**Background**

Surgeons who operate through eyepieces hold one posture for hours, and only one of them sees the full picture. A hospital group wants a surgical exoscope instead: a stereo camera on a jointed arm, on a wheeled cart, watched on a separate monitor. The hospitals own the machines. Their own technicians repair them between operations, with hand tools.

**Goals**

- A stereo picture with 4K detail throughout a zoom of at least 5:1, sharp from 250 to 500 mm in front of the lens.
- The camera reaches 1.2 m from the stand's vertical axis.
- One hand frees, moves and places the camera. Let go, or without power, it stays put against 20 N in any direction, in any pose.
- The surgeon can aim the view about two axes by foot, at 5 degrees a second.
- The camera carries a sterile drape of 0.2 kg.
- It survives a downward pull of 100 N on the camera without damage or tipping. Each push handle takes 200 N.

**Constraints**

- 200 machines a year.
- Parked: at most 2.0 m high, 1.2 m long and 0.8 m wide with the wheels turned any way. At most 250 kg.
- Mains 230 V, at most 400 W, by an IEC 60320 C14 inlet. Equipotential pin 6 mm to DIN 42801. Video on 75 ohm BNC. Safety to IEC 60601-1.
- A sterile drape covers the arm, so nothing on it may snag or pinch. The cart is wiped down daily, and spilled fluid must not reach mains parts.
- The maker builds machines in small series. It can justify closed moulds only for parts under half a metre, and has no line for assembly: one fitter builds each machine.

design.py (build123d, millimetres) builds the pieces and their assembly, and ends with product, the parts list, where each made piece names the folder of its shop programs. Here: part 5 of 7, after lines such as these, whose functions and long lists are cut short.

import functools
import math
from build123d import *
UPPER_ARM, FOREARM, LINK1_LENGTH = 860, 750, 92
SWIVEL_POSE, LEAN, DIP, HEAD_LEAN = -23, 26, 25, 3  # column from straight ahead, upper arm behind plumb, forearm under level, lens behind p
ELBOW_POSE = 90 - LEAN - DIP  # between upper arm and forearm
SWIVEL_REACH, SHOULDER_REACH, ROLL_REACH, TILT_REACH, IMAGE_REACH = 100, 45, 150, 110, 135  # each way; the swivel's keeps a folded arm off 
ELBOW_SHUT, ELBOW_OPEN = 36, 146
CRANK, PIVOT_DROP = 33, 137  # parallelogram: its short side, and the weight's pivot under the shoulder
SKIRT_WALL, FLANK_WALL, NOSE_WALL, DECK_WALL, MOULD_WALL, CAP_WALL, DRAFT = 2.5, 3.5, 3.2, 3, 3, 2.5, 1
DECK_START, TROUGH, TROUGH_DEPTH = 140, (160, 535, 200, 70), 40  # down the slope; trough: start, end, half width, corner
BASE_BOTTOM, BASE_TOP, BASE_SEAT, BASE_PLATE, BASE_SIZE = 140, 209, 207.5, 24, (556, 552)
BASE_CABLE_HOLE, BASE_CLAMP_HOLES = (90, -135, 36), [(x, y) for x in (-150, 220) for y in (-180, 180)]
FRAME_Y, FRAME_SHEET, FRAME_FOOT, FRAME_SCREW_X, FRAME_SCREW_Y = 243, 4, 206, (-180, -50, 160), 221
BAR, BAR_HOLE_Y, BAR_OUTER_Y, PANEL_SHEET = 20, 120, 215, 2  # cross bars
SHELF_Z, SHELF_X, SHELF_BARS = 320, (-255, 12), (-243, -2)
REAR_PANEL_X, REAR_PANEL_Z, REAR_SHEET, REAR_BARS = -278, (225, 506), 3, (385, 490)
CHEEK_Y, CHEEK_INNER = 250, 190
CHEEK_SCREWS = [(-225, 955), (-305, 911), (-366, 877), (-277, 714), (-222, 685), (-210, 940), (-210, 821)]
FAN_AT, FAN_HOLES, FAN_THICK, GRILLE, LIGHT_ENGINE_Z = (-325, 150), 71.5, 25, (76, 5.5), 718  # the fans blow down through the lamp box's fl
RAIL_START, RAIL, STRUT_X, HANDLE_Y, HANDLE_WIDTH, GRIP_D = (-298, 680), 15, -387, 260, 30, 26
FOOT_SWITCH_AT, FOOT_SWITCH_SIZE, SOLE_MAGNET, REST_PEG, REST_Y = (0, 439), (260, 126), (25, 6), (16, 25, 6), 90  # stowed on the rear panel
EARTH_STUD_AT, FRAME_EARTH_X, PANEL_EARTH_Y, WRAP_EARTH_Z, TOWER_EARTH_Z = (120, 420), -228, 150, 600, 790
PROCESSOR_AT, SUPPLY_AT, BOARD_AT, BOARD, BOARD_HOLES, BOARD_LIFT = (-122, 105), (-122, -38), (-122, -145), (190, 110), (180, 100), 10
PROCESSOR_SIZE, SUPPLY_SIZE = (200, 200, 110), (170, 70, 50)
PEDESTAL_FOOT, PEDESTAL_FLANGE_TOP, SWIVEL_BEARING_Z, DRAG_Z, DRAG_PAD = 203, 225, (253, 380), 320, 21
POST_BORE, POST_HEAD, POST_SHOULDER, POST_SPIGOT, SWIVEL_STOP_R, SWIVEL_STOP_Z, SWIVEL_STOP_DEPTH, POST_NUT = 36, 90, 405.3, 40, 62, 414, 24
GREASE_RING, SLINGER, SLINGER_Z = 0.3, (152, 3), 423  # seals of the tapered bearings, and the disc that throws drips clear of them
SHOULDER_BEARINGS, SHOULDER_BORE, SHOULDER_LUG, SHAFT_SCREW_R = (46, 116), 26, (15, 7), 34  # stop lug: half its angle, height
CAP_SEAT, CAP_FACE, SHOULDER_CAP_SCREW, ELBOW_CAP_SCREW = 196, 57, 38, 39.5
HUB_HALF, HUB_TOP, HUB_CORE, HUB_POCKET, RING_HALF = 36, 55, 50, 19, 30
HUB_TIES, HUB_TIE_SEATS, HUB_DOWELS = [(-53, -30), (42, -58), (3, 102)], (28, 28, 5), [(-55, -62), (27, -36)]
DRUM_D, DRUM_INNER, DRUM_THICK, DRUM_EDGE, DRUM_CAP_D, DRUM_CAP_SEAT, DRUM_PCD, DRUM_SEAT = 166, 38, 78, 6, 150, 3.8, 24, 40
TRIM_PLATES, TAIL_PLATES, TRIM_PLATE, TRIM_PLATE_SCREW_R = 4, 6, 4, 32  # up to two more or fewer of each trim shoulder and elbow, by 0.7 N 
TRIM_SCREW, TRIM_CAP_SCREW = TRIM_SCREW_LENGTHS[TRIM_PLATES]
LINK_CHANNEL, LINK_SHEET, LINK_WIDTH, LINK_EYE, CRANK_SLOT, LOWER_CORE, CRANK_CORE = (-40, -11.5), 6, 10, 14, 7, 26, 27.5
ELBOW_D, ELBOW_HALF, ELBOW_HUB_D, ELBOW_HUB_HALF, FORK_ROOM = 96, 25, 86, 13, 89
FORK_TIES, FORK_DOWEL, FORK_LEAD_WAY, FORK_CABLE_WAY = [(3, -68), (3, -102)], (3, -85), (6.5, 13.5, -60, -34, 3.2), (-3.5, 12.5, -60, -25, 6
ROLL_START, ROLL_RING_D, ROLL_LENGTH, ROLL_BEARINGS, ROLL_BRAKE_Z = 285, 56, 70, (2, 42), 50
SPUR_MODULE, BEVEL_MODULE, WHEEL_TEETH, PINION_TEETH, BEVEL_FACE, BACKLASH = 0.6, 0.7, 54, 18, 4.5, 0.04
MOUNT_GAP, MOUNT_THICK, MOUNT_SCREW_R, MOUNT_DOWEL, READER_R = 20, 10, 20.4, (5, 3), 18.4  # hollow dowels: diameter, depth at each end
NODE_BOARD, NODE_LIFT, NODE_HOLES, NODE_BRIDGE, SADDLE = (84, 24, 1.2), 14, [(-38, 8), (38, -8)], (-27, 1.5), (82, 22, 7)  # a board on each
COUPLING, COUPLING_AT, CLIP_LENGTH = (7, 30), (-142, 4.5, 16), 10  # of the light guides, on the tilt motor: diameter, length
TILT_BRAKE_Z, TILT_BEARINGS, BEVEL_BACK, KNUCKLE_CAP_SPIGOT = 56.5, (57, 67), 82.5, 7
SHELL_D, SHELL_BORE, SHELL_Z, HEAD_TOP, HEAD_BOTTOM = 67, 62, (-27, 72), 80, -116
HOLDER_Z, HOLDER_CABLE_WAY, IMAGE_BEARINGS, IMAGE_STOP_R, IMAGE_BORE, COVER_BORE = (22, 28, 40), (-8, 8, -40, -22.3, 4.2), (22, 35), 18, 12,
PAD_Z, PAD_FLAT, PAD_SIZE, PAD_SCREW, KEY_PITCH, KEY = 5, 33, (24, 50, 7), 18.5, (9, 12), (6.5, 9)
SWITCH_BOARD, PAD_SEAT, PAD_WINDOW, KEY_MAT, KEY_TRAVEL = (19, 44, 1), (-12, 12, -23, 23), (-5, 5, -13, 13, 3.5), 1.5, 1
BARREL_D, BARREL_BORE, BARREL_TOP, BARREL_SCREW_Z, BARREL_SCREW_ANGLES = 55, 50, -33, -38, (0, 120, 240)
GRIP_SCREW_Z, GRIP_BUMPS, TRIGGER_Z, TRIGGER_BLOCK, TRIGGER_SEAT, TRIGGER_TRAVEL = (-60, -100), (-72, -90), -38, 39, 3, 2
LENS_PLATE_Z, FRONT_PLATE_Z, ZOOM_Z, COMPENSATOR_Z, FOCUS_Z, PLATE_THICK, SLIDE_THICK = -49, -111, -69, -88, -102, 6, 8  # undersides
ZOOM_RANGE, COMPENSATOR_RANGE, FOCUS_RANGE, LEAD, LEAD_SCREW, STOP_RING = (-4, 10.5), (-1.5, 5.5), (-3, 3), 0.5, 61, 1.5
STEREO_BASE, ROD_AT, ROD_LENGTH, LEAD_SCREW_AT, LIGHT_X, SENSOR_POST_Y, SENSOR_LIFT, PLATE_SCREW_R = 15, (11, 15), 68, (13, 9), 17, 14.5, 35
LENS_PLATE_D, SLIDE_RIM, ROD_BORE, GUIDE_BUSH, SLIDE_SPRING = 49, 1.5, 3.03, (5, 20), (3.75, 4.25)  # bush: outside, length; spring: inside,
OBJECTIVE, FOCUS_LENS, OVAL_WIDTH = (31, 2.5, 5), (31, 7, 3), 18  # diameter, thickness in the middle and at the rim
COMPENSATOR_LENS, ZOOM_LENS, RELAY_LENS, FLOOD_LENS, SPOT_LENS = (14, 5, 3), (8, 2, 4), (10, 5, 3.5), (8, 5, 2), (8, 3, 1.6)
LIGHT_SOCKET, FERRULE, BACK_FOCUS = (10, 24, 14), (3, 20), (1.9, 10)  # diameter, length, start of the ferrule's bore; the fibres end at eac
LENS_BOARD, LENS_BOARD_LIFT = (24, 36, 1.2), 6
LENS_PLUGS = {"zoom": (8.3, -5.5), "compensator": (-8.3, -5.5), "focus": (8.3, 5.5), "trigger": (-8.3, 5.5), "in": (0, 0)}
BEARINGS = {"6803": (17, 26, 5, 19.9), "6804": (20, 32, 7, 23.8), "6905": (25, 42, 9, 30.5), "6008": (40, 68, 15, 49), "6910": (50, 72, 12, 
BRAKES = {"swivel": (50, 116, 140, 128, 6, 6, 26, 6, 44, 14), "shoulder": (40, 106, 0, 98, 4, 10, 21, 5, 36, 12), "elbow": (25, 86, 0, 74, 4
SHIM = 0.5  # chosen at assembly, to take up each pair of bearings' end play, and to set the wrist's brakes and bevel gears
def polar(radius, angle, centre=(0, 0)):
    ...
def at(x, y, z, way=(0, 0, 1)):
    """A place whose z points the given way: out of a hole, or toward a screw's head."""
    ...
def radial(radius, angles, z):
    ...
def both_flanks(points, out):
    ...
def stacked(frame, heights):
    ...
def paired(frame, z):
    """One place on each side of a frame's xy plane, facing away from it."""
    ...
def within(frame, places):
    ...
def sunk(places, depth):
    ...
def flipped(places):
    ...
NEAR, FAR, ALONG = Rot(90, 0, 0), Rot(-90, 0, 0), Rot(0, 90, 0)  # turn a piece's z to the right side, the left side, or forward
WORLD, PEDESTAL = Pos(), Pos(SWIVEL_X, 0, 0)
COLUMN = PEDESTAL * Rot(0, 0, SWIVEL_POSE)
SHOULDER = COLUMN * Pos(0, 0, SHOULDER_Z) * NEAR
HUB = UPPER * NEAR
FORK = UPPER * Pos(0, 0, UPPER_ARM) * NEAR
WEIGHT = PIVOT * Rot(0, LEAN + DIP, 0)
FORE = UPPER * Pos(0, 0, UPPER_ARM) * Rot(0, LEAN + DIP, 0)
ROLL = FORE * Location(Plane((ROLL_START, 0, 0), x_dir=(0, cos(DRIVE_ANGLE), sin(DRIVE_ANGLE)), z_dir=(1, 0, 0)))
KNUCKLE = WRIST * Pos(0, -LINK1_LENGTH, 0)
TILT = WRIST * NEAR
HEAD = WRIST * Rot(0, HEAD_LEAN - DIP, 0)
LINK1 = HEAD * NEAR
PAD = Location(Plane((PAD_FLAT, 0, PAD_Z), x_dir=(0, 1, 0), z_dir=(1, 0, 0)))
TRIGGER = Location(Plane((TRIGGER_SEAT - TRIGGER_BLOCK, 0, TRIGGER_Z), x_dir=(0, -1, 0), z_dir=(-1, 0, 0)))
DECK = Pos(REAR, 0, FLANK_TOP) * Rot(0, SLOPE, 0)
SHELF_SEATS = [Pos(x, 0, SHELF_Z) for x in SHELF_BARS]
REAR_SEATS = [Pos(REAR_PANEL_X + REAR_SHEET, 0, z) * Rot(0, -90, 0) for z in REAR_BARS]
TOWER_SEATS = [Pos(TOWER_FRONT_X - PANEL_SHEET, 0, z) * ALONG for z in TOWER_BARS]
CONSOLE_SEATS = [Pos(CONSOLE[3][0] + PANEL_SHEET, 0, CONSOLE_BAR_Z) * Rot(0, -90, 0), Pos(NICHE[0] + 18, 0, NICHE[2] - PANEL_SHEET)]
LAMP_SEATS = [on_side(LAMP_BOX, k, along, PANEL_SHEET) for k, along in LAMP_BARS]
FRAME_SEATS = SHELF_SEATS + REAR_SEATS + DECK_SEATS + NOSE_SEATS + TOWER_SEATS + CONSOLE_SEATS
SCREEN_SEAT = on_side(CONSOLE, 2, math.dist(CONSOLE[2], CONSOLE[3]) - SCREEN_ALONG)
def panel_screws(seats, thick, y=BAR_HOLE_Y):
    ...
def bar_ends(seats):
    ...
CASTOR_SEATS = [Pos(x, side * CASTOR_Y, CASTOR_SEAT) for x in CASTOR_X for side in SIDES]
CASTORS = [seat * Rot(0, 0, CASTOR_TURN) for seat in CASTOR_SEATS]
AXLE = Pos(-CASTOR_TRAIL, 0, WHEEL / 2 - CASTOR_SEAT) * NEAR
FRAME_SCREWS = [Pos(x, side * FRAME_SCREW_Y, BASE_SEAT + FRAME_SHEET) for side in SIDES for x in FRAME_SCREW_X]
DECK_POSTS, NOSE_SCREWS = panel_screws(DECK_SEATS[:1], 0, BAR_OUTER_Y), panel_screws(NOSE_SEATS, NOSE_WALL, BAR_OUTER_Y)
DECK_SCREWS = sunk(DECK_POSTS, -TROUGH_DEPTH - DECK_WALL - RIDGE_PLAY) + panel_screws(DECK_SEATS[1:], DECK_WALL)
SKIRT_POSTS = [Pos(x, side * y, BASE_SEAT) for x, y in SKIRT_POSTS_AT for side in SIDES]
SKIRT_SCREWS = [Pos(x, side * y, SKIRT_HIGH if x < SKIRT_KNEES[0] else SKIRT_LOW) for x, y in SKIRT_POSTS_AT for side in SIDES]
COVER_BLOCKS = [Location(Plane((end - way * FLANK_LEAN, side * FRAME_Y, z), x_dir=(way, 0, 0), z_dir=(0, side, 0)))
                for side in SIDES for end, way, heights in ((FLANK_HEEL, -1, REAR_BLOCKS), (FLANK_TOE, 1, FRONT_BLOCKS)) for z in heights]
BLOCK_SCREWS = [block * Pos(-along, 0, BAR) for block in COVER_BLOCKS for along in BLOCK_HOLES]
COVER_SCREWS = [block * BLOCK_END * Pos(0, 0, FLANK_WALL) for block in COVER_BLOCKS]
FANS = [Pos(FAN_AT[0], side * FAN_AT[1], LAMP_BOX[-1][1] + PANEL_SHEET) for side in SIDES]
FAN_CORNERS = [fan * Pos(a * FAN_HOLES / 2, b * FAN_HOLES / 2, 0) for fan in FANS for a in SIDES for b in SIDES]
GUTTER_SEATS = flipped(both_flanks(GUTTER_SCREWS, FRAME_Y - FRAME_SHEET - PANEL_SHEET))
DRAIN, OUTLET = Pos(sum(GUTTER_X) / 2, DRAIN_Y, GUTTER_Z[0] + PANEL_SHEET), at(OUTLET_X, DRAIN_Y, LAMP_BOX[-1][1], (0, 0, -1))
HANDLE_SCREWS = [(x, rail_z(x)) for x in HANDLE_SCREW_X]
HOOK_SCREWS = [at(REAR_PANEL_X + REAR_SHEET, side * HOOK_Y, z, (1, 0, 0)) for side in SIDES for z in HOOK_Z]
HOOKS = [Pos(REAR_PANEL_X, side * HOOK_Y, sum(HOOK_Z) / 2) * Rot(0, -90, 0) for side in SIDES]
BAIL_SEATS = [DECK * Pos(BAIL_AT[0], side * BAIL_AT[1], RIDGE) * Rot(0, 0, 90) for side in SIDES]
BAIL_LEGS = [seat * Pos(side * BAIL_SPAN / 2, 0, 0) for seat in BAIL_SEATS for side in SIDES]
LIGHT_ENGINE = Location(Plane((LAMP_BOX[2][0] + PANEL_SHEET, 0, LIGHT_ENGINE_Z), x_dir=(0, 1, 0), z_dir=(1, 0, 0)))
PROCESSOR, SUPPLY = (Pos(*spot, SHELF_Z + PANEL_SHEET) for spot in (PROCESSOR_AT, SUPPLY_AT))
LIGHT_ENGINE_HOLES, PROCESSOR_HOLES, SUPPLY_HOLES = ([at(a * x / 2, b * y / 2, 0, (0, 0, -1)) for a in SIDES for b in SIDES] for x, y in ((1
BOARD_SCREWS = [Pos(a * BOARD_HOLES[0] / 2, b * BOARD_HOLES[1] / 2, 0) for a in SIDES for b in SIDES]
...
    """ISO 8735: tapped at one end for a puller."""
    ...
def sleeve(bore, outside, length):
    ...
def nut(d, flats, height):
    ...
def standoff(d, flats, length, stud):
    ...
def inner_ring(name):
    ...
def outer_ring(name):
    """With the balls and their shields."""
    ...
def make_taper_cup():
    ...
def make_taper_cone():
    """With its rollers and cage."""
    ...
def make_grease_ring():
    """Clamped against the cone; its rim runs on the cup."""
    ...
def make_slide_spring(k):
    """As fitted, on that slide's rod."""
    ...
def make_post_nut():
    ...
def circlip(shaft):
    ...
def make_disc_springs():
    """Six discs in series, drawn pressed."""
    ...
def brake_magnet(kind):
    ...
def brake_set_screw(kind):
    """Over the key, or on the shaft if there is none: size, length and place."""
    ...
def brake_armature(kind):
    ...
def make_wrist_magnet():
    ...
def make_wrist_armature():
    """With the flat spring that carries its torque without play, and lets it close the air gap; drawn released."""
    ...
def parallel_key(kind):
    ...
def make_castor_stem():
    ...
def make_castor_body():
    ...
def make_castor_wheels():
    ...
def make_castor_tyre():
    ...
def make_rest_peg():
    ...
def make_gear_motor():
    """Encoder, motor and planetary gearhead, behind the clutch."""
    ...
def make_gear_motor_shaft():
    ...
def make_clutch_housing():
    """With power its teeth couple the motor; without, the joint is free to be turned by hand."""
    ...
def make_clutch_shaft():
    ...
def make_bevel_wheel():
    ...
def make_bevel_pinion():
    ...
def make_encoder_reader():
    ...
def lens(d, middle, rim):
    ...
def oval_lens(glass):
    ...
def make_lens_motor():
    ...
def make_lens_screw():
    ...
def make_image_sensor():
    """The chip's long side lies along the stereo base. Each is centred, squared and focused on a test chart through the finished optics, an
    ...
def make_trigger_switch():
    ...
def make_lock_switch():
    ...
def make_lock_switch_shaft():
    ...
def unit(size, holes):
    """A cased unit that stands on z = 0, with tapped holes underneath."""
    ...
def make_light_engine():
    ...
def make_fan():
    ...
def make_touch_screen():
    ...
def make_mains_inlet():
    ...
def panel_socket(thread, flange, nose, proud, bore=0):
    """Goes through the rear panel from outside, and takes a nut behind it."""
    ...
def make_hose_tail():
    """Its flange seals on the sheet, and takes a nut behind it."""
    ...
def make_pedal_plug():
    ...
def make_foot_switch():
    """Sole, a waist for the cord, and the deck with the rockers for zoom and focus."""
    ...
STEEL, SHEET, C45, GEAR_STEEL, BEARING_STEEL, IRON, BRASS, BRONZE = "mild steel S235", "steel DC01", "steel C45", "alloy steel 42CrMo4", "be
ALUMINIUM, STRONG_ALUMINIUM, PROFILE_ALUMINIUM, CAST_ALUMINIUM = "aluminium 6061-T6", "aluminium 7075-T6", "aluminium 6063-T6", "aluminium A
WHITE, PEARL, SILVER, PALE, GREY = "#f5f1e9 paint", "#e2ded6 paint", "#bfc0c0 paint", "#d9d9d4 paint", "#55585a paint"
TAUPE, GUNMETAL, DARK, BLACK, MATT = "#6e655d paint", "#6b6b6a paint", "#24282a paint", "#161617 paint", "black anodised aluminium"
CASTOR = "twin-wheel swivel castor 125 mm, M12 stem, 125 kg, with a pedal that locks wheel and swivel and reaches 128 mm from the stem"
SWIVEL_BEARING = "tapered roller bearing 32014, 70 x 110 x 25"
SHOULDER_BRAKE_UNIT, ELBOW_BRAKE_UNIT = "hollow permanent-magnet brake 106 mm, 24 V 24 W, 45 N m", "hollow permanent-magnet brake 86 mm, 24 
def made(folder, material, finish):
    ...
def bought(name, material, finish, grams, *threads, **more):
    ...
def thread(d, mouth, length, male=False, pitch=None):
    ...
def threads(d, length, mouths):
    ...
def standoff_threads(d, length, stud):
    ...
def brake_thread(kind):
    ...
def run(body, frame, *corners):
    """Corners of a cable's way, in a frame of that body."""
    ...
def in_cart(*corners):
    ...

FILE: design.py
def lens_plug(name, *rises):
    return run("head", LENS_BOARD_SEAT, *[(*LENS_PLUGS[name], LENS_BOARD[2] + rise) for rise in rises])


def into_the_head(lane, low, gap, span):
    """Out of link 1, up inside the shell, and over into the shaft of axis 1."""
    return run("link 1", HEAD, (lane, -gap, low), (lane, -gap, HEAD_TOP - 6), (lane, span - gap, HEAD_TOP - 6))


def to_the_switches(z):
    """Round the inside of the shell, to the back of the switch board."""
    return run("link 1", HEAD, (*polar(SHELL_GAP, -60), z), (*polar(SHELL_GAP - 1.5, -30), z), (*polar(SHELL_GAP - 2, -3), z), (PAD_FLAT, 1, z))


def to_the_base(lane, top):
    return in_cart((BASE_CABLE_HOLE[0] + lane, BASE_CABLE_HOLE[1], top))


SHELL_GAP, MAINS_X, RISER_X = 26.5, -236, -243
SUPPLY_REAR, SUPPLY_FRONT, SUPPLY_TOP = SUPPLY_AT[0] - SUPPLY_SIZE[0] / 2, SUPPLY_AT[0] + SUPPLY_SIZE[0] / 2, SHELF_Z + PANEL_SHEET + SUPPLY_SIZE[2]
PROCESSOR_FRONT, PROCESSOR_TOP = PROCESSOR_AT[0] + PROCESSOR_SIZE[0] / 2, SHELF_Z + PANEL_SHEET + PROCESSOR_SIZE[2]
SOCKET_BACK, INLET_BACK, EARTH_TIP = REAR_PANEL_X + 12, REAR_PANEL_X + 26, (REAR_PANEL_X + 20, *EARTH_STUD_AT)

SWIVEL_RANGE = (-SWIVEL_REACH - SWIVEL_POSE, SWIVEL_REACH - SWIVEL_POSE)
SHOULDER_RANGE = (LEAN - SHOULDER_REACH, LEAN + SHOULDER_REACH)
ELBOW_RANGE = (ELBOW_SHUT - ELBOW_POSE, ELBOW_OPEN - ELBOW_POSE)
TILT_RANGE = (DIP - HEAD_LEAN - TILT_REACH, DIP - HEAD_LEAN + TILT_REACH)
IMAGE_RANGE = (-IMAGE_REACH, IMAGE_REACH)
GEAR_RATIO = WHEEL_TEETH / PINION_TEETH
BEARING_PAIRS = [("6910", "Shoulder housing", "Shoulder shaft", SHOULDER_BEARINGS), ("6804", "Roll housing", "Roll shaft", ROLL_BEARINGS),
                 ("6804", "Tilt holder", "Link 1", TILT_BEARINGS), ("6803", "Image holder", "Upper cover", IMAGE_BEARINGS)]
PIVOT_SEATS, ELBOW_SEATS = ((start, -start - BEARINGS[kind][2]) for kind, start in (("6008", HUB_POCKET), ("6905", ELBOW_HUB_HALF + 1)))
SLIDE_STOPS = [("zoom", "Stop ring-2", "Stop ring-1"), ("compensator", "Stop ring-3", "Stop ring-2"), ("focus", "Front plate-1", "Stop ring-3")]  # below, above

if __name__ == "__main__":
    assembly = Compound(children=[
        Pos() * make_base(),  # Base-1
        *[place * make_castor_stem() for place in CASTOR_SEATS],  # Castor stem
        Pos(*BASE_CABLE_HOLE[:2], BASE_TOP - BASE_PLATE) * sleeve(30, 35.9, 24),  # Base cable bush-1
        PEDESTAL * make_pedestal(),  # Pedestal-1
        *[place * cap_screw(10, 35) for place in within(PEDESTAL, PEDESTAL_SCREWS)],  # Pedestal screw
        *[place * make_taper_cup() for place in within(PEDESTAL, SWIVEL_BEARINGS)],  # Swivel bearing cup
        PEDESTAL * SWIVEL_BRAKE * brake_magnet("swivel"),  # Swivel brake magnet-1
        *[place * cap_screw(6, 16) for place in within(PEDESTAL * SWIVEL_BRAKE, brake_screws("swivel", 6))],  # Swivel brake screw
        *[place * dowel(8, 40) for place in within(PEDESTAL, sunk(SWIVEL_LUGS, SWIVEL_STOP_DEPTH))],  # Swivel stop pin
        PEDESTAL * DRAG * make_drag_pad(),  # Drag pad-1
        PEDESTAL * DRAG * Pos(0, 0, DRAG_PAD) * make_disc_springs(),  # Disc springs-1
        PEDESTAL * DRAG * Pos(0, 0, DRAG_PAD + 13.92) * set_screw(12, 10),  # Drag screw-1
        *[place * standoff(4, 8, 130, 8) for place in SKIRT_POSTS[:2]],  # Long standoff
        *[place * standoff(4, 8, 30, 8) for place in SKIRT_POSTS[2:]],  # Short standoff
        Pos() * make_right_base_cover(),  # Right base cover-1
        Pos() * make_left_base_cover(),  # Left base cover-1
        *[place * button_screw(4, 8) for place in SKIRT_SCREWS],  # Base cover screw
        Pos() * make_right_frame(),  # Right frame-1
        Pos() * make_left_frame(),  # Left frame-1
        *[place * cap_screw(8, 16) for place in FRAME_SCREWS],  # Frame screw
        *[place * make_cross_bar() for place in FRAME_SEATS + LAMP_SEATS],  # Cross bar

        *[place * button_screw(5, 12) for place in both_flanks(bar_ends(FRAME_SEATS), FRAME_Y)],  # Bar screw
        Pos() * make_shelf(),  # Shelf-1
        *[place * button_screw(4, 10) for place in panel_screws(SHELF_SEATS, PANEL_SHEET)],  # Shelf screw
        PROCESSOR * unit(PROCESSOR_SIZE, PROCESSOR_HOLES),  # Image processor-1
        SUPPLY * unit(SUPPLY_SIZE, SUPPLY_HOLES),  # Power supply-1
        *[place * button_screw(4, 10) for place in sunk(within(PROCESSOR, PROCESSOR_HOLES) + within(SUPPLY, SUPPLY_HOLES), -PANEL_SHEET)],  # Unit screw
        *[place * standoff(3, 5.5, BOARD_LIFT, 6) for place in sunk(within(BOARD_SEAT, BOARD_SCREWS), BOARD_LIFT)],  # Board standoff
        *[place * nut(3, 5.5, 2.4) for place in flipped(sunk(within(BOARD_SEAT, BOARD_SCREWS), BOARD_LIFT + PANEL_SHEET))],  # Board nut
        BOARD_SEAT * make_arm_controller(),  # Arm controller-1
        *[place * cap_screw(3, 6) for place in sunk(within(BOARD_SEAT, BOARD_SCREWS), -1.6)],  # Board screw
        Pos() * make_rear_panel(),  # Rear panel-1
        *[place * button_screw(4, 10) for place in panel_screws(REAR_SEATS, REAR_SHEET)],  # Rear panel screw
        INLET * make_mains_inlet(),  # Mains inlet-1
        *[place * sunk_screw(3, 8) for place in within(INLET, INLET_SCREWS)],  # Inlet screw
        EARTH_PIN * panel_socket(6, 14, 6, 22),  # Earth pin-1
        EARTH_PIN * BEHIND_PANEL * sleeve(6.4, 11, 0.7),  # Earth washer-1
        EARTH_PIN * BEHIND_PANEL * Pos(0, 0, 0.7) * nut(6, 10, 5.2),  # Earth nut-1
        EARTH_STUD * clinch_stud(5, 20),  # Earth stud-1
        *[place * sleeve(5.3, 10, 0.6) for place in stacked(EARTH_STUD, (REAR_SHEET, REAR_SHEET + 5.3))],  # Earth stud washer
        *[place * nut(5, 8, 4.7) for place in stacked(EARTH_STUD, (REAR_SHEET + 0.6, REAR_SHEET + 5.9))],  # Earth stud nut
        *[place * sleeve(4.3, 8, 0.5) for place in FRAME_EARTHS],  # Frame earth washer
        *[place * button_screw(4, 6) for place in sunk(FRAME_EARTHS, -0.5)],  # Frame earth screw
        *[place * clinch_stud(4, 12) for place in PANEL_STUDS],  # Panel stud
        *[place * sleeve(4.3, 8, 0.5) for place in sunk(PANEL_STUDS, -PANEL_SHEET)],  # Panel stud washer
        *[place * nut(4, 7, 3.2) for place in sunk(PANEL_STUDS, -PANEL_SHEET - 0.5)],  # Panel stud nut
        PEDAL_SOCKET * panel_socket(16, 22, 14, 10, 10),  # Pedal socket-1
        PEDAL_SOCKET * BEHIND_PANEL * nut(16, 19, 3),  # Pedal socket nut-1
        *[place * panel_socket(12, 16, 9.6, 16, 8) for place in VIDEO_OUT],  # Video socket
        *[place * nut(12, 14, 3) for place in [socket * BEHIND_PANEL for socket in VIDEO_OUT]],  # Video socket nut
        PEDAL_SOCKET * make_pedal_plug(),  # Pedal plug-1
        FOOT_SWITCH * make_foot_switch(),  # Foot switch-1
        *[place * sleeve(0, *SOLE_MAGNET) for place in within(FOOT_SWITCH, SOLE_MAGNETS)],  # Sole magnet
        *[place * make_rest_peg() for place in REST_PEGS],  # Rest peg
        *[place * make_cord_hook() for place in HOOKS],  # Cord hook
        *[place * button_screw(5, 12) for place in HOOK_SCREWS],  # Hook screw
        cover_seat(-1) * make_right_cover(),  # Right cover-1
        cover_seat(1) * make_left_cover(),  # Left cover-1
        *[place * make_cover_block() for place in COVER_BLOCKS],  # Cover block
        *[place * cap_screw(4, 25) for place in BLOCK_SCREWS],  # Block screw
        *[place * button_screw(4, 12) for place in COVER_SCREWS],  # Cover screw
        *[place * make_fan() for place in FANS],  # Fan
        *[place * button_screw(4, 35) for place in flipped(sunk(FAN_CORNERS, PANEL_SHEET))],  # Fan screw
        *[place * nut(4, 7, 5) for place in sunk(FAN_CORNERS, -FAN_THICK)],  # Fan nut
        Pos() * make_right_lamp_panel(),  # Right lamp panel-1
        Pos() * make_left_lamp_panel(),  # Left lamp panel-1
        Pos(0, -HANDLE_Y, 0) * NEAR * make_right_handle(),  # Right handle-1
        Pos(0, HANDLE_Y, 0) * NEAR * make_left_handle(),  # Left handle-1
        *[place * cap_screw(6, 18) for place in flipped(both_flanks(HANDLE_SCREWS, FRAME_Y - FRAME_SHEET))],  # Handle screw
        Pos() * make_console(),  # Console-1
        Pos() * make_niche(),  # Niche-1
        *[place * button_screw(4, 10) for place in panel_screws(CONSOLE_SEATS, PANEL_SHEET)],  # Console screw
        SCREEN_SEAT * make_touch_screen(),  # Touch screen-1
        Pos() * make_gutter(),  # Gutter-1
        *[place * button_screw(4, 6) for place in GUTTER_SEATS],  # Gutter screw
        *[place * make_hose_tail() for place in (DRAIN, OUTLET)],  # Hose tail
        *[place * nut(12, 14, 3) for place in flipped(sunk([DRAIN, OUTLET], PANEL_SHEET))],  # Hose tail nut
        Pos() * make_lamp_box_wrap(),  # Lamp box wrap-1
        *[place * button_screw(4, 10) for place in panel_screws(LAMP_SEATS, PANEL_SHEET)],  # Wrap screw
        LIGHT_ENGINE * make_light_engine(),  # Light engine-1
        *[place * button_screw(4, 10) for place in sunk(within(LIGHT_ENGINE, LIGHT_ENGINE_HOLES), -PANEL_SHEET)],  # Light engine screw
        *[place * button_screw(5, 16) for place in both_flanks(bar_ends(LAMP_SEATS), LAMP_SIDE_Y)],  # Lamp bar screw
        GUIDE * make_guide_cover(),  # Guide cover-1
        *[place * cap_screw(4, 10) for place in within(GUIDE, GUIDE_SEATS)],  # Guide cover screw
        LEVER * make_lock_switch(),  # Lock switch-1
        LEVER * nut(10, 14, 2.5),  # Lock switch nut-1
        Pos() * make_tower_front(),  # Tower front-1
        *[place * button_screw(4, 10) for place in panel_screws(TOWER_SEATS, PANEL_SHEET)],  # Tower screw
        DECK * make_tower_seal(),  # Tower seal-1
        *[place * standoff(4, 8, TROUGH_DEPTH, 8) for place in DECK_POSTS],  # Deck post
        DECK * make_right_deck(),  # Right deck-1
        DECK * make_left_deck(),  # Left deck-1
        DECK * make_deck_seal(),  # Deck seal-1
        *[place * button_screw(4, 10) for place in DECK_SCREWS],  # Deck screw
        Pos() * make_right_cheek(),  # Right cheek-1
        Pos() * make_left_cheek(),  # Left cheek-1
        *[place * button_screw(4, 10) for place in both_flanks(CHEEK_SCREWS, CHEEK_Y - 2.5)],  # Cheek screw
        Pos() * make_front_cover(),  # Front cover-1
        *[place * button_screw(4, 10) for place in NOSE_SCREWS],  # Front cover screw
        *[place * make_bail() for place in BAIL_SEATS],  # Bail
        *[place * nut(3, 5.5, 1.5) for place in BAIL_LEGS],  # Bail top nut
        *[place * nut(3, 5.5, 2.4) for place in flipped(sunk(BAIL_LEGS, NOSE_WALL))],  # Bail nut
        LEVER * make_lock_switch_shaft(),  # Lock switch shaft-1
        LEVER * make_lock_lever(),  # Lock lever-1
        LEVER * LEVER_SCREW * heat_set_insert(3, 6),  # Lever insert-1
        LEVER * LEVER_SCREW * Pos(0, 0, -1) * set_screw(3, 12),  # Lever screw-1
        *[place * make_castor_body() for place in CASTORS],  # Castor body
        *[place * make_castor_wheels() for place in [castor * AXLE for castor in CASTORS]],  # Castor wheels
        *[place * make_castor_tyre() for place in [castor * AXLE * turn for castor in CASTORS for turn in (Rot(), Rot(180, 0, 0))]],  # Castor tyre
        COLUMN * make_post(),  # Post-1
        *[place * make_taper_cone() for place in within(COLUMN, SWIVEL_BEARINGS)],  # Swivel bearing cone
        *[place * make_grease_ring() for place in within(COLUMN, SWIVEL_BEARINGS)],  # Grease ring
        COLUMN * Pos(0, 0, POST_NUT_Z - POST_NUT) * make_post_nut(),  # Post nut-1
        COLUMN * SWIVEL_BRAKE * key_seat("swivel") * parallel_key("swivel"),  # Swivel key-1
        COLUMN * SWIVEL_BRAKE * brake_armature("swivel"),  # Swivel brake armature-1
        COLUMN * SWIVEL_BRAKE * brake_set_screw("swivel")[2] * set_screw(5, 5),  # Swivel brake set screw-1
        COLUMN * SWIVEL_FINGER * Pos(0, 0, -18) * dowel(10, 40),  # Swivel finger-1
        COLUMN * Pos(0, 0, SLINGER_Z) * make_slinger(),  # Slinger-1
        COLUMN * make_collar(),  # Collar-1
        COLUMN * make_column(),  # Column-1
        *[place * cap_screw(10, 25) for place in within(COLUMN, POST_SCREWS)],  # Post screw
        SHOULDER * make_shoulder_housing(),  # Shoulder housing-1
        SHOULDER * make_stop_shroud(),  # Stop shroud-1
        *[place * cap_screw(5, 16) for place in within(SHOULDER, sunk(SHOULDER_SCREWS, -7))],  # Shoulder screw
        *[place * outer_ring("6910") for place in stacked(SHOULDER, SHOULDER_BEARINGS)],  # Shoulder outer ring
        SHOULDER * SHOULDER_BRAKE * brake_magnet("shoulder"),  # Shoulder brake magnet-1
        *[place * cap_screw(4, 20) for place in within(SHOULDER, SHOULDER_BRAKE_SCREWS)],  # Shoulder brake screw
        SHOULDER * Pos(0, 0, CAP_SEAT) * make_shoulder_cap(),  # Shoulder cap-1
        *[place * cap_screw(4, 12) for place in within(SHOULDER * Pos(0, 0, CAP_SEAT), SHOULDER_CAP_SCREWS)],  # Shoulder cap screw
        HUB * make_shoulder_shaft(),  # Shoulder shaft-1
        *[place * inner_ring("6910") for place in stacked(HUB, SHOULDER_BEARINGS)],  # Shoulder inner ring
        HUB * Pos(0, 0, SHOULDER_CLIP - SHIM) * sleeve(50.1, 63, SHIM),  # Shoulder shim-1
        HUB * Pos(0, 0, SHOULDER_CLIP) * circlip(50),  # Shoulder circlip-1
        HUB * SHOULDER_BRAKE * key_seat("shoulder") * parallel_key("shoulder"),  # Shoulder key-1
        HUB * SHOULDER_BRAKE * brake_armature("shoulder"),  # Shoulder brake armature-1
        HUB * SHOULDER_BRAKE * brake_set_screw("shoulder")[2] * set_screw(5, 5),  # Shoulder brake set screw-1
        HUB * make_right_hub(),  # Right hub-1
        HUB * make_left_hub(),  # Left hub-1
        *[place * cap_screw(6, 18) for place in within(HUB, SHAFT_SCREWS)],  # Shaft screw
        *[place * dowel(6, 20) for place in [HUB * Pos(*spot, -10) for spot in HUB_DOWELS]],  # Hub dowel
        *[place * cap_screw(6, 40) for place in within(HUB, HUB_TIE_SCREWS[:2])],  # Hub screw
        HUB * HUB_TIE_SCREWS[2] * cap_screw(6, 16),  # Hub spigot screw-1
        HUB * make_middle_weight(),  # Middle weight-1
        *[place * sunk_screw(6, 16) for place in within(HUB, RING_SEATS)],  # Ring screw
        *[place * outer_ring("6008") for place in paired(HUB * Pos(*HUB_PIVOT), HUB_POCKET)],  # Pivot outer ring
        HUB * make_beam(),  # Beam-1
        *[place * button_screw(8, 16) for place in within(HUB, BEAM_SCREWS)],  # Beam screw
        FORK * make_right_fork(),  # Right fork-1
        FORK * make_left_fork(),  # Left fork-1
        FORK * Pos(*FORK_DOWEL, -6) * dowel(4, 12),  # Fork dowel-1
        *[place * cap_screw(5, 16) for place in [FORK * at(*spot, -5.5, (0, 0, -1)) for spot in FORK_TIES]],  # Fork screw
        *[place * outer_ring("6905") for place in paired(FORK, ELBOW_HUB_HALF + 1)],  # Elbow outer ring
        FORK * ELBOW_BRAKE * brake_magnet("elbow"),  # Elbow brake magnet-1
        *[place * sunk_screw(4, 20) for place in within(FORK, ELBOW_BRAKE_SCREWS)],  # Elbow brake screw
        *[place * standoff(2.5, 4.5, ELBOW_ROTOR, 6) for place in within(FORK, ELBOW_CAP_POSTS)],  # Elbow cap post
        *[place * make_elbow_cap() for place in ELBOW_CAPS],  # Elbow cap
        *[place * cap_screw(2.5, 8) for place in [side * screw for side in ELBOW_CAPS for screw in ELBOW_CAP_SCREWS]],  # Elbow cap screw
        WEIGHT * NEAR * make_weight_shaft(),  # Weight shaft-1
        *[place * inner_ring("6008") for place in paired(WEIGHT * NEAR, HUB_POCKET)],  # Pivot inner ring
        *[place * sleeve(40.1, 50, SHIM) for place in paired(WEIGHT * NEAR, HUB_POCKET - SHIM)],  # Pivot shim
        WEIGHT * NEAR * Pos(-CRANK, 0, -12) * dowel(6, 24),  # Lower crank pin-1
        WEIGHT * NEAR * make_weight_disc(),  # Weight disc-1
        WEIGHT * FAR * make_counterweight(),  # Counterweight-1
        *[place * cap_screw(8, 40) for place in [WEIGHT * side * screw for side in (NEAR, FAR) for screw in DRUM_SCREWS]],  # Weight screw
        *[place * make_trim_plate() for place in stacked(WEIGHT * FAR, [DRUM_OUTER + k * TRIM_PLATE for k in range(TRIM_PLATES)])],  # Trim plate
        *[place * button_screw(5, TRIM_SCREW) for place in within(DRUM_CAP_SEATS[1], TRIM_PLATE_SCREWS)],  # Trim plate screw
        *[place * make_drum_cap() for place in DRUM_CAP_SEATS],  # Drum cap
        *[place * sunk_screw(4, 12) for place in within(DRUM_CAP_SEATS[0], sunk(DRUM_CAP_SCREWS, DRUM_OUTER - DRUM_CAP_SEAT))],  # Drum cap screw
        *[place * sunk_screw(4, TRIM_CAP_SCREW) for place in within(DRUM_CAP_SEATS[1], sunk(DRUM_CAP_SCREWS, DRUM_OUTER - DRUM_CAP_SEAT))],  # Long drum cap screw
        *[place * make_tail_plate() for place in stacked(WEIGHT * FAR, [DRUM_OUTER + k * TRIM_PLATE for k in range(TAIL_PLATES)])],  # Tail plate
        *[place * button_screw(8, 40) for place in within(WEIGHT * FAR, sunk(TAIL_SCREWS, -DRUM_OUTER - TAIL_PLATES * TRIM_PLATE))],  # Tail plate screw
        TIE_LINK * make_tie_link(),  # Tie link-1
        *[place * sleeve(6.03, 8, LINK_SHEET) for place in [TIE_LINK * Pos(0, along, -LINK_SHEET / 2) for along in (0, UPPER_ARM + PIVOT_DROP)]],  # Link bush
        FORE * make_elbow_hub(),  # Elbow hub-1
        FORE * NEAR * make_elbow_shaft(),  # Elbow shaft-1
        *[place * inner_ring("6905") for place in paired(FORE * NEAR, ELBOW_HUB_HALF + 1)],  # Elbow inner ring
        *[place * sleeve(25.1, 35, SHIM) for place in paired(FORE * NEAR, ELBOW_BOSS)],  # Elbow shim
        FORE * NEAR * Pos(-CRANK, 0, -ELBOW_HUB_HALF) * pull_out_dowel(6, 35),  # Upper crank pin-1
        FORE * NEAR * ELBOW_BRAKE * key_seat("elbow") * parallel_key("elbow"),  # Elbow key-1
        FORE * NEAR * ELBOW_BRAKE * brake_armature("elbow"),  # Elbow brake armature-1
        FORE * NEAR * ELBOW_BRAKE * brake_set_screw("elbow")[2] * set_screw(4, 4),  # Elbow brake set screw-1
        FORE * make_forearm_tube(),  # Forearm tube-1
        *[place * sunk_screw(3, 8) for place in within(FORE, NECK_SCREWS)],  # Neck screw
        ROLL * make_roll_housing(),  # Roll housing-1
        *[place * sunk_screw(3, 10) for place in within(FORE, ROLL_SCREWS)],  # Roll screw
        *[place * outer_ring("6804") for place in stacked(ROLL, ROLL_BEARINGS)],  # Roll outer ring
        ROLL * ROLL_BRAKE * make_wrist_magnet(),  # Roll brake magnet-1
        *[place * cap_screw(2.5, 12) for place in within(ROLL * ROLL_BRAKE, MAGNET_SCREWS)],  # Roll magnet screw
        *[place * set_screw(4, 6) for place in within(ROLL, ROLL_STOPS)],  # Roll stop screw
        ROLL * ROLL_READER * make_encoder_reader(),  # Roll encoder reader-1
        *[place * sunk_screw(2, 6) for place in within(ROLL * ROLL_READER, READER_SCREWS)],  # Roll reader screw
        *[place * sleeve(3.2, MOUNT_DOWEL[0] - 0.02, MOUNT_GAP + 2 * MOUNT_DOWEL[1]) for place in within(ROLL, sunk(MOUNT_SCREWS, MOUNT_DOWEL[1]))],  # Mount spacer
        DRIVE_MOUNT * make_drive_mount(),  # Drive mount-1
        *[place * cap_screw(3, 40) for place in within(DRIVE_MOUNT, MOUNT_SCREWS)],  # Mount screw
        DRIVE_MOUNT * MOUNT_BUSH * sleeve(15, 17.9, 10),  # Mount cable bush-1
        DRIVE_MOUNT * MOUNT_SET_SCREW * set_screw(4, 5),  # Mount set screw-1
        ROLL_DRIVE * make_clutch_housing(),  # Roll clutch housing-1
        ROLL_DRIVE * make_gear_motor(),  # Roll gear motor-1
        *[place * cap_screw(2, 8) for place in within(ROLL_DRIVE, MOTOR_SCREWS)],  # Roll motor screw
        ROLL_NODE * make_node_saddle(),  # Roll node saddle-1
        *[place * heat_set_insert(2, 4) for place in within(ROLL_NODE, NODE_SCREWS)],  # Roll node insert
        ROLL_NODE * make_wrist_node(),  # Roll node-1
        *[place * cap_screw(2, 5) for place in within(ROLL_NODE, sunk(NODE_SCREWS, -NODE_BOARD[2]))],  # Roll node screw
        FORE * DRIVE_SIDE * make_drive_cover(),  # Drive cover-1
        *[place * cap_screw(3, 12) for place in within(FORE, DRIVE_COVER_SCREWS)],  # Drive cover screw
        ROLL_DRIVE * make_clutch_shaft(),  # Roll clutch shaft-1
        ROLL_DRIVE * make_gear_motor_shaft(),  # Roll gear motor shaft-1
        ROLL_DRIVE * make_roll_pinion(),  # Roll pinion-1
        ROLL * make_roll_shaft(),  # Roll shaft-1
        *[place * inner_ring("6804") for place in stacked(ROLL, ROLL_BEARINGS)],  # Roll inner ring
        ROLL * Pos(0, 0, ROLL_BEARINGS[1] + 7) * sleeve(20.1, 24, SHIM),  # Roll brake shim-1
        ROLL * ROLL_BRAKE * make_wrist_armature(),  # Roll brake armature-1
        *[place * sunk_screw(2.5, 8) for place in within(ROLL * ROLL_BRAKE, ARMATURE_SCREWS)],  # Roll armature screw
        ROLL * ROLL_FINGER * Pos(0, 0, -7) * dowel(3, 10),  # Roll stop pin-1
        ROLL * make_roll_wheel(),  # Roll wheel-1
        ROLL * Pos(0, 0, ROLL_WHEEL_BACK) * sleeve(24, 30, 1),  # Roll encoder ring-1
        ROLL * Pos(0, 0, ROLL_CLIP) * sleeve(20.1, 28, SHIM),  # Roll shim-1
        ROLL * Pos(0, 0, ROLL_CLIP) * Rot(180, 0, 0) * circlip(20),  # Roll circlip-1
        FORE * make_link2(),  # Link 2-1
        *[place * sunk_screw(3, 10) for place in within(FORE, LINK2_ROOT_SCREWS + LINK2_TIP_SCREWS)],  # Link 2 screw
        KNUCKLE * make_knuckle(),  # Knuckle-1
        KNUCKLE * NEAR * make_knuckle_cap(),  # Knuckle cap-1
        *[place * set_screw(3, 6) for place in within(TILT, sunk(KNUCKLE_CAP_SCREWS, -6))],  # Knuckle cap screw
        KNUCKLE * FAR * make_gear_guard(),  # Gear guard-1
        TILT_DRIVE * sleeve(16.1, 22, SHIM),  # Bevel pinion shim-1
        TILT_DRIVE * make_clutch_housing(),  # Tilt clutch housing-1
        TILT_DRIVE * make_gear_motor(),  # Tilt gear motor-1
        *[place * cap_screw(2, 8) for place in within(TILT_DRIVE, MOTOR_SCREWS)],  # Tilt motor screw
        TILT_NODE * make_node_saddle(),  # Tilt node saddle-1
        *[place * heat_set_insert(2, 4) for place in within(TILT_NODE, NODE_SCREWS)],  # Tilt node insert
        TILT_NODE * make_wrist_node(),  # Tilt node-1
        *[place * cap_screw(2, 5) for place in within(TILT_NODE, sunk(NODE_SCREWS, -NODE_BOARD[2]))],  # Tilt node screw
        KNUCKLE * Pos(COUPLING_AT[0], 0, 0) * make_coupling_clip(),  # Coupling clip-1
        *[place * dowel(*COUPLING) for place in within(KNUCKLE, COUPLINGS)],  # Light coupling
        KNUCKLE * NOSE_SCREW * Pos(0, 0, -4) * set_screw(4, 12),  # Nose screw-1
        TILT * make_tilt_holder(),  # Tilt holder-1
        *[place * dog_screw(4, 8) for place in within(TILT, TILT_KEYS)],  # Tilt holder screw
        *[place * outer_ring("6804") for place in stacked(TILT, TILT_BEARINGS)],  # Tilt outer ring
        TILT * TILT_BRAKE * make_wrist_magnet(),  # Tilt brake magnet-1
        *[place * cap_screw(2.5, 12) for place in within(TILT * TILT_BRAKE, MAGNET_SCREWS)],  # Tilt magnet screw

        *[place * set_screw(4, 6) for place in within(TILT, TILT_STOPS)],  # Tilt stop screw
        TILT * TILT_READER * make_encoder_reader(),  # Tilt encoder reader-1
        *[place * sunk_screw(2, 6) for place in within(TILT * TILT_READER, READER_SCREWS)],  # Tilt reader screw
        TILT_DRIVE * make_clutch_shaft(),  # Tilt clutch shaft-1
        TILT_DRIVE * make_gear_motor_shaft(),  # Tilt gear motor shaft-1
        TILT_DRIVE * Pos(0, 0, BEVEL_APEX) * make_bevel_pinion(),  # Bevel pinion-1
        LINK1 * make_link1(),  # Link 1-1
        *[place * inner_ring("6804") for place in stacked(LINK1, TILT_BEARINGS)],  # Tilt inner ring
        LINK1 * Pos(0, 0, TILT_BEARINGS[0] - SHIM) * sleeve(20.1, 24, SHIM),  # Tilt brake shim-1
        LINK1 * Pos(0, 0, TILT_BEARINGS[1] + 7) * sleeve(20.1, 24, SHIM),  # Bevel wheel shim-1
        LINK1 * TILT_BRAKE * make_wrist_armature(),  # Tilt brake armature-1
        *[place * sunk_screw(2.5, 8) for place in within(LINK1 * TILT_BRAKE, ARMATURE_SCREWS)],  # Tilt armature screw
        LINK1 * TILT_FINGER * Pos(0, 0, -7) * dowel(3, 10),  # Tilt stop pin-1
        LINK1 * Pos(0, 0, LINK1_LENGTH) * make_bevel_wheel(),  # Bevel wheel-1
        LINK1 * Pos(0, 0, BEVEL_BACK - 1) * sleeve(24, 30, 1),  # Tilt encoder ring-1
        LINK1 * Pos(0, 0, BEVEL_FLOOR) * sleeve(20.1, 28, SHIM),  # Tilt shim-1
        LINK1 * Pos(0, 0, TILT_CLIP) * circlip(20),  # Tilt circlip-1
        HEAD * make_shell(),  # Shell-1
        LINK1 * Pos(0, 0, 29.9) * sleeve(13.5, 15.9, 2.5),  # Shell cable bush-1
        *[place * cap_screw(2.5, 8) for place in within(LINK1, LINK1_SEATS)],  # Link 1 screw
        HEAD * make_shell_cap(),  # Shell cap-1
        *[place * sunk_screw(2, 5) for place in within(HEAD, SHELL_CAP_SCREWS)],  # Shell cap screw
        HEAD * make_image_holder(),  # Image holder-1
        *[place * sunk_screw(2.5, 8) for place in within(HEAD, HOLDER_SCREWS)],  # Holder screw
        *[place * outer_ring("6803") for place in stacked(HEAD, IMAGE_BEARINGS)],  # Image outer ring
        HEAD * IMAGE_BRAKE * brake_magnet("image"),  # Image brake magnet-1
        *[place * cap_screw(2, 6) for place in within(HEAD * IMAGE_BRAKE, brake_screws("image", 2))],  # Image brake screw
        HEAD * PAD * make_switch_board(),  # Switch board-1
        HEAD * PAD * Pos(0, 0, SWITCH_BOARD[2]) * make_keypad(),  # Keypad-1
        HEAD * PAD * make_switch_pad(),  # Switch pad-1
        *[place * cap_screw(2, 8) for place in within(HEAD * PAD, PAD_SCREWS)],  # Pad screw
        HEAD * make_upper_cover(),  # Upper cover-1
        *[place * inner_ring("6803") for place in stacked(HEAD, IMAGE_BEARINGS)],  # Image inner ring
        HEAD * IMAGE_STOP * Pos(0, 0, -3.5) * dowel(3, 8),  # Image stop pin-1
        HEAD * Pos(0, 0, IMAGE_CLIP - SHIM) * sleeve(17.1, 22, SHIM),  # Image shim-1
        HEAD * Pos(0, 0, IMAGE_CLIP) * circlip(17),  # Image circlip-1
        HEAD * IMAGE_BRAKE * brake_armature("image"),  # Image brake armature-1
        HEAD * IMAGE_BRAKE * brake_set_screw("image")[2] * set_screw(3, 4),  # Image brake set screw-1
        LENS_PLATE * make_lens_plate(),  # Lens plate-1
        *[place * sleeve(3, 5, 6) for place in within(LENS_PLATE, LIGHT_SEATS)],  # Light guide bush
        *[place * cap_screw(2, 10) for place in within(LENS_PLATE, PLATE_SCREWS)],  # Plate screw
        *[place * lens(*RELAY_LENS) for place in within(LENS_PLATE * Pos(0, 0, PLATE_THICK - RELAY_LENS[1]), STEREO)],  # Relay lens
        *[place * make_lens_motor() for place in within(PLATE_TOP, LEAD_SCREWS)],  # Lens motor
        *[place * standoff(2.5, 4.5, SENSOR_LIFT, 5) for place in within(PLATE_TOP, SENSOR_POSTS)],  # Sensor post
        SPREADER * make_heat_spreader(),  # Heat spreader-1
        *[place * standoff(2.5, 4.5, LENS_BOARD_LIFT, 6) for place in within(SPREADER * Pos(0, 0, 2), SENSOR_POSTS)],  # Driver post
        LENS_BOARD_SEAT * make_lens_driver(),  # Lens driver-1
        *[place * cap_screw(2.5, 5) for place in within(LENS_BOARD_SEAT, sunk(SENSOR_POSTS, -LENS_BOARD[2]))],  # Driver screw
        *[place * make_image_sensor() for place in within(SPREADER, STEREO)],  # Image sensor
        *[place * dowel(3, ROD_LENGTH) for place in within(PLATE_TOP * Pos(0, 0, -ROD_LENGTH), RODS)],  # Guide rod
        *[place * sleeve(3.05, 6, STOP_RING) for place in STOP_RINGS],  # Stop ring
        HEAD * Pos(0, 0, min(SPRING_Z[0])) * SLIDE_RODS[0] * make_slide_spring(0),  # Zoom spring-1
        HEAD * Pos(0, 0, min(SPRING_Z[1])) * SLIDE_RODS[1] * make_slide_spring(1),  # Compensator spring-1
        HEAD * Pos(0, 0, min(SPRING_Z[2])) * SLIDE_RODS[2] * make_slide_spring(2),  # Focus spring-1
        FRONT_PLATE * make_front_plate(),  # Front plate-1
        FRONT_PLATE * Pos(0, 0, PLATE_THICK - OBJECTIVE[2]) * oval_lens(OBJECTIVE),  # Objective-1
        *[place * make_light_socket() for place in within(FRONT_PLATE, LIGHT_SEATS)],  # Light socket
        FRONT_PLATE * LIGHT_SEATS[0] * LIGHT_LENS_SEAT * lens(*FLOOD_LENS),  # Flood lens-1
        FRONT_PLATE * LIGHT_SEATS[1] * LIGHT_LENS_SEAT * lens(*SPOT_LENS),  # Spot lens-1
        *[FRONT_PLATE * seat * Pos(0, 0, z) * dowel(FERRULE[0] - 0.02, FERRULE[1]) for seat, z in zip(LIGHT_SEATS, FERRULE_Z)],  # Light guide ferrule
        *[FRONT_PLATE * seat * FERRULE_SCREW * Pos(0, 0, 2.99) * set_screw(2, 3) for seat in LIGHT_SEATS],  # Ferrule screw
        HEAD * make_barrel(),  # Barrel-1
        *[place * sunk_screw(2.5, 6) for place in within(HEAD, BARREL_SCREWS)],  # Barrel screw
        HEAD * radial(BARREL_D / 2 - 7.1, [180], TRIGGER_Z)[0] * sleeve(1.5, 3.6, 7),  # Barrel cable bush-1
        HEAD * Pos(0, 0, HEAD_BOTTOM + 2) * optics_disc(46, 2),  # Cover glass-1
        HEAD * make_grip(),  # Grip-1
        *[place * sunk_screw(2.5, 5) for place in within(HEAD, GRIP_SCREWS)],  # Grip screw
        HEAD * TRIGGER * make_trigger_switch(),  # Trigger switch-1
        HEAD * TRIGGER * Pos(0, 0, -2) * dowel(3.5, 7),  # Trigger plunger-1
        HEAD * TRIGGER * make_trigger(),  # Trigger-1
        HEAD * Pos(0, 0, ZOOM_Z) * make_zoom_slide(),  # Zoom slide-1
        *[place * lens(*ZOOM_LENS) for place in within(HEAD * Pos(0, 0, ZOOM_Z + SLIDE_THICK - ZOOM_LENS[2]), STEREO)],  # Zoom lens
        HEAD * Pos(0, 0, COMPENSATOR_Z) * make_compensator_slide(),  # Compensator slide-1
        *[place * lens(*COMPENSATOR_LENS) for place in within(HEAD * Pos(0, 0, COMPENSATOR_Z + SLIDE_THICK - COMPENSATOR_LENS[1]), STEREO)],  # Compensator lens
        HEAD * Pos(0, 0, FOCUS_Z) * make_focus_slide(),  # Focus slide-1
        HEAD * Pos(0, 0, FOCUS_Z + SLIDE_THICK - FOCUS_LENS[1]) * oval_lens(FOCUS_LENS),  # Focus lens-1
        *[HEAD * Pos(0, 0, z) * rod * sleeve(ROD_BORE, *GUIDE_BUSH) for z, rod in zip(BUSH_Z, SLIDE_RODS)],  # Guide bush
        PLATE_TOP * ZOOM_SCREW * make_lens_screw(),  # Zoom lead screw-1
        PLATE_TOP * COMPENSATOR_SCREW * make_lens_screw(),  # Compensator lead screw-1
        PLATE_TOP * FOCUS_SCREW * make_lens_screw(),  # Focus lead screw-1
    ])

    product = {
        "name": "Surgical exoscope: robot arm with stereo camera, on a cart",
        "yearly": 200,
        # Screws that clamp metal, and all set screws, go in with medium thread lock; those through plastics have a nylon patch, and earth screws a toothed washer
        "pieces": {
            "Base": made("base", IRON, GREY),
            "Castor stem": bought(CASTOR, STEEL, "zinc steel", 110, thread(12, at(0, 0, 22), 22, male=True)),
            "Base cable bush": bought("rubber cable bush 30 x 36 x 24", "rubber NBR", "black rubber", 9.1),
            "Pedestal": made("pedestal", IRON, GREY),
            "Pedestal screw": {"bought": "ISO4762 M10x35"},
            "Swivel bearing cup": bought(SWIVEL_BEARING, BEARING_STEEL, "steel", 290),
            "Swivel brake magnet": bought("hollow permanent-magnet brake 116 mm, 24 V 24 W, 60 N m", STEEL, "blackened steel", 1900),
            "Swivel brake screw": {"bought": "ISO4762 M6x16"},
            "Swivel stop pin": bought("hardened dowel pin 8 m6 x 40, steel, ISO 8734", "hardened steel, 60 HRC", "steel", 15.8),
            "Drag pad": made("drag_pad", BRONZE, "bronze"),
            "Disc springs": bought("stack of 6 disc springs DIN 2093 A 10 x 5.2 x 0.5, free length 4.5", "spring steel", "blackened steel", 1.4),
            "Drag screw": {"bought": "ISO4026 M12x10"},
            "Long standoff": bought("hexagon standoff M4 x 130, male-female", STEEL, "zinc steel", 56, *standoff_threads(4, 130, 8)),
            "Short standoff": bought("hexagon standoff M4 x 30, male-female", STEEL, "zinc steel", 13, *standoff_threads(4, 30, 8)),
            "Right base cover": made("right_base_cover", "ABS", TAUPE),
            "Left base cover": made("left_base_cover", "ABS", TAUPE),
            "Base cover screw": {"bought": "ISO7380 M4x8", "finish": "stainless steel"},
            "Right frame": made("right_frame", STEEL, PALE),
            "Left frame": made("left_frame", STEEL, PALE),
            "Frame screw": {"bought": "ISO4762 M8x16"},
            "Cross bar": made("cross_bar", ALUMINIUM, "aluminium"),
            "Bar screw": {"bought": "ISO7380 M5x12"},
            "Shelf": made("shelf", SHEET, PALE),
            "Shelf screw": {"bought": "ISO7380 M4x10"},
            "Image processor": bought("fanless 4K stereo video computer with 12G-SDI outputs, 24 V 90 W", ALUMINIUM, "aluminium", 3800, *threads(4, 10, PROCESSOR_HOLES)),
            "Power supply": bought("enclosed medical power supply with filter, 100-240 V to 24 V 16 A, 400 W", ALUMINIUM, "aluminium", 850, *threads(4, 10, SUPPLY_HOLES)),
            "Unit screw": {"bought": "ISO7380 M4x10"},
            "Board standoff": bought("hexagon standoff M3 x 10, male-female", BRASS, "brass", 2, *standoff_threads(3, BOARD_LIFT, 6)),
            "Board nut": {"bought": "ISO4032 M3"},
            "Arm controller": made("arm_controller", "FR4", "green plastic"),
            "Board screw": {"bought": "ISO4762 M3x6"},
            "Rear panel": made("rear_panel", SHEET, WHITE),
            "Rear panel screw": {"bought": "ISO7380 M4x10", "finish": "stainless steel"},
            "Mains inlet": bought("flanged mains inlet IEC 60320 C14 with two-pole switch and fuses, 250 V 10 A", "PA6", "black plastic", 30),
            "Inlet screw": {"bought": "ISO10642 M3x8"},
            "Earth pin": bought("equipotential earth stud DIN 42801, 6 mm, M6", BRASS, "nickel", 11, thread(6, Pos(), 12, male=True)),
            "Earth washer": bought("toothed lock washer DIN 6797 A 6.4", "spring steel", "zinc steel", 0.3),
            "Earth nut": {"bought": "ISO4032 M6"},
            "Earth stud": {"bought": "STUD M5x20", "finish": WHITE},
            "Earth stud washer": bought("toothed lock washer DIN 6797 A 5.3", "spring steel", "zinc steel", 0.2),
            "Earth stud nut": {"bought": "ISO4032 M5"},
            "Frame earth washer": bought("toothed lock washer DIN 6797 A 4.3", "spring steel", "zinc steel", 0.2),
            "Frame earth screw": {"bought": "ISO7380 M4x6"},
            "Panel stud": {"bought": "STUD M4x12", "finish": WHITE},
            "Panel stud washer": bought("toothed lock washer DIN 6797 A 4.3", "spring steel", "zinc steel", 0.2),
            "Panel stud nut": {"bought": "ISO4032 M4"},
            "Pedal socket": bought("keyed circular panel socket, 10 poles, M16 x 1", BRASS, "nickel", 22, thread(16, Pos(), 12, male=True, pitch=1)),
            "Pedal socket nut": bought("panel nut M16 x 1", BRASS, "nickel", 3, thread(16, Pos(0, 0, 3), 3, pitch=1)),
            "Video socket": bought("BNC bulkhead socket, 75 ohm, M12 x 1", BRASS, "nickel", 14, thread(12, Pos(), 12, male=True, pitch=1)),
            "Video socket nut": bought("panel nut M12 x 1", BRASS, "nickel", 1.4, thread(12, Pos(0, 0, 3), 3, pitch=1)),
            "Pedal plug": bought("keyed circular angle plug, 10 poles", "PA6", "black plastic", 35),
            "Foot switch": bought("sealed foot switch 260 x 126 with aiming pad, two rockers and 4 m of cord, eight dry contacts and a common, 24 V", "ABS", "black plastic", 1100),
            "Sole magnet": {"bought": "MAGNET 25x6"},
            "Rest peg": bought("rubber buffer 16 x 25 with stud M4 x 6", "rubber NBR", "black rubber", 9, thread(4, Pos(), REST_PEG[2], male=True)),
            "Cord hook": made("cord_hook", "stainless steel 304", "stainless steel"),
            "Hook screw": {"bought": "ISO7380 M5x12"},
            "Right cover": made("right_cover", "ABS", WHITE),
            "Left cover": made("left_cover", "ABS", WHITE),
            "Cover block": made("cover_block", ALUMINIUM, "aluminium"),
            "Block screw": {"bought": "ISO4762 M4x25"},
            "Cover screw": {"bought": "ISO7380 M4x12", "finish": "stainless steel"},
            "Fan": bought("axial fan 80 x 80 x 25, 24 V 2 W, 64 m3/h", "PBT-GF30", "black plastic", 85),
            "Fan screw": {"bought": "ISO7380 M4x35", "finish": "stainless steel"},
            "Fan nut": {"bought": "ISO10511 M4"},
            "Right lamp panel": made("right_lamp_panel", SHEET, WHITE),
            "Left lamp panel": made("left_lamp_panel", SHEET, WHITE),
            "Right handle": made("right_handle", CAST_ALUMINIUM, TAUPE),
            "Left handle": made("left_handle", CAST_ALUMINIUM, TAUPE),
            "Handle screw": {"bought": "ISO4762 M6x18"},
            "Console": made("console", SHEET, WHITE),
            "Niche": made("niche", SHEET, WHITE),
            "Console screw": {"bought": "ISO7380 M4x10", "finish": "stainless steel"},
            "Touch screen": bought("7 inch touch display 100 x 165 with bonded front glass 116 x 181, 24 V 5 W", "glass", "black plastic", 300),
            "Gutter": made("gutter", SHEET, PALE),
            "Gutter screw": {"bought": "ISO7380 M4x6", "finish": "stainless steel"},
            "Hose tail": bought("flanged bulkhead hose tail M12 x 1 for 8 mm hose, with bonded seal", BRASS, "nickel", 10, thread(12, Pos(), 8, male=True, pitch=1)),
            "Hose tail nut": bought("panel nut M12 x 1", BRASS, "nickel", 1.4, thread(12, Pos(0, 0, 3), 3, pitch=1)),
            "Lamp box wrap": made("lamp_box_wrap", SHEET, WHITE),
            "Wrap screw": {"bought": "ISO7380 M4x10", "finish": "stainless steel"},
            "Light engine": bought("two-channel LED light engine for fibre bundles, with driver, thermistor, heat sink and blower, 24 V 120 W", ALUMINIUM, "aluminium", 2600, *threads(4, 10, LIGHT_ENGINE_HOLES)),
            "Light engine screw": {"bought": "ISO7380 M4x10", "finish": "stainless steel"},
            "Lamp bar screw": {"bought": "ISO7380 M5x16", "finish": "stainless steel"},
            "Guide cover": made("guide_cover", "ABS", TAUPE),
            "Guide cover screw": {"bought": "ISO4762 M4x10"},
            "Lock switch": bought("rotary switch, two detented positions, 24 V 2 A, M10 x 0.75 bush", "PA6", "black plastic", 14, thread(10, Pos(0, 0, 5), 8, male=True, pitch=0.75)),
            "Lock switch nut": bought("panel nut M10 x 0.75", BRASS, "nickel", 2, thread(10, Pos(0, 0, 2.5), 2.5, pitch=0.75)),
            "Tower front": made("tower_front", SHEET, WHITE),
            "Tower screw": {"bought": "ISO7380 M4x10", "finish": "stainless steel"},
            "Tower seal": bought("self-adhesive closed-cell EPDM foam strip 4 x 4", "foam", "grey rubber", 1),
            "Deck post": bought("hexagon standoff M4 x 40, male-female", STEEL, "zinc steel", 17, *standoff_threads(4, TROUGH_DEPTH, 8)),
            "Right deck": made("right_deck", "ABS", WHITE),
            "Left deck": made("left_deck", "ABS", WHITE),
            "Deck seal": bought("self-adhesive closed-cell EPDM foam strip 3 x 3", "foam", "grey rubber", 0.5),
            "Deck screw": {"bought": "ISO7380 M4x10", "finish": "stainless steel"},
            "Right cheek": made("right_cheek", "ABS", WHITE),
            "Left cheek": made("left_cheek", "ABS", WHITE),
            "Cheek screw": {"bought": "ISO7380 M4x10", "finish": "stainless steel"},
            "Front cover": made("front_cover", "ABS", WHITE),
            "Front cover screw": {"bought": "ISO7380 M4x10", "finish": "stainless steel"},
            "Bail": made("bail", "stainless steel 304", "stainless steel"),
            "Bail top nut": {"bought": "ISO4035 M3"},
            "Bail nut": {"bought": "ISO4032 M3"},
            "Lock switch shaft": bought("rotary switch, two detented positions, 24 V 2 A, M10 x 0.75 bush", BRASS, "nickel", 5),
            "Lock lever": made("lock_lever", "PA12", BLACK),
            "Lever insert": {"bought": "INSERT M3x6"},
            "Lever screw": {"bought": "ISO4026 M3x12"},
            "Castor body": bought(CASTOR, "PA6", "#eceae2 plastic", 570),
            "Castor wheels": bought(CASTOR, "PA6", "#eceae2 plastic", 380),
            "Castor tyre": bought(CASTOR, "TPU", "#77776f plastic", 70),
            "Post": made("post", C45, "blackened steel"),
            "Swivel bearing cone": bought(SWIVEL_BEARING, BEARING_STEEL, "steel", 560),
            "Grease ring": bought("pressed steel sealing ring (Nilos type) for bearing 32014", SHEET, "zinc steel", 14),
            "Post nut": bought("slotted nut with nylon locking ring GUK 14, M70 x 2", C45, "zinc steel", 290, thread(70, Pos(0, 0, POST_NUT), POST_NUT, pitch=2)),
            "Swivel key": bought("round-ended shaft key 14 x 9 x 28 to DIN 6885", C45, "steel", 25),
            "Swivel brake armature": bought("hollow permanent-magnet brake 116 mm, 24 V 24 W, 60 N m", STEEL, "steel", 900, brake_thread("swivel")),
            "Swivel brake set screw": {"bought": "ISO4026 M5x5"},
            "Swivel finger": bought("hardened dowel pin 10 m6 x 40, steel, ISO 8734", "hardened steel, 60 HRC", "steel", 24.6),
            "Slinger": made("slinger", "rubber NBR", "black rubber"),
            "Collar": made("collar", "ABS", SILVER),
            "Column": made("column", CAST_ALUMINIUM, PEARL),
            "Post screw": {"bought": "ISO4762 M10x25", "finish": "stainless steel"},
            "Shoulder housing": made("shoulder_housing", ALUMINIUM, SILVER),
            "Stop shroud": made("stop_shroud", ALUMINIUM, SILVER),
            "Shoulder screw": {"bought": "ISO4762 M5x16"},
            "Shoulder outer ring": bought("sealed ball bearing 6910, 50 x 72 x 12", BEARING_STEEL, "steel", 87),
            "Shoulder brake magnet": bought(SHOULDER_BRAKE_UNIT, STEEL, "blackened steel", 960, *threads(4, BRAKES["shoulder"][5], back_holes("shoulder"))),
            "Shoulder brake screw": {"bought": "ISO4762 M4x20"},
            "Shoulder cap": made("shoulder_cap", "ABS", PEARL),
            "Shoulder cap screw": {"bought": "ISO4762 M4x12", "finish": "stainless steel"},
            "Shoulder shaft": made("shoulder_shaft", C45, "blackened steel"),
            "Shoulder inner ring": bought("sealed ball bearing 6910, 50 x 72 x 12", BEARING_STEEL, "steel", 45),
            "Shoulder shim": bought("shim ring 50 x 63 x 0.5, from a set in steps of 0.05", STEEL, "steel", 4.6),
            "Shoulder circlip": bought("shaft circlip DIN 471 50 x 2, groove 47 x 2.15", "spring steel", "blackened steel", 10, flexible=True),
            "Shoulder key": bought("round-ended shaft key 12 x 8 x 22 to DIN 6885", C45, "steel", 15),
            "Shoulder brake armature": bought(SHOULDER_BRAKE_UNIT, STEEL, "steel", 550, brake_thread("shoulder")),
            "Shoulder brake set screw": {"bought": "ISO4026 M5x5"},
            "Right hub": made("right_hub", ALUMINIUM, PEARL),
            "Left hub": made("left_hub", ALUMINIUM, PEARL),
            "Shaft screw": {"bought": "ISO4762 M6x18"},
            "Hub dowel": {"bought": "ISO2338 6x20"},
            "Hub screw": {"bought": "ISO4762 M6x40"},
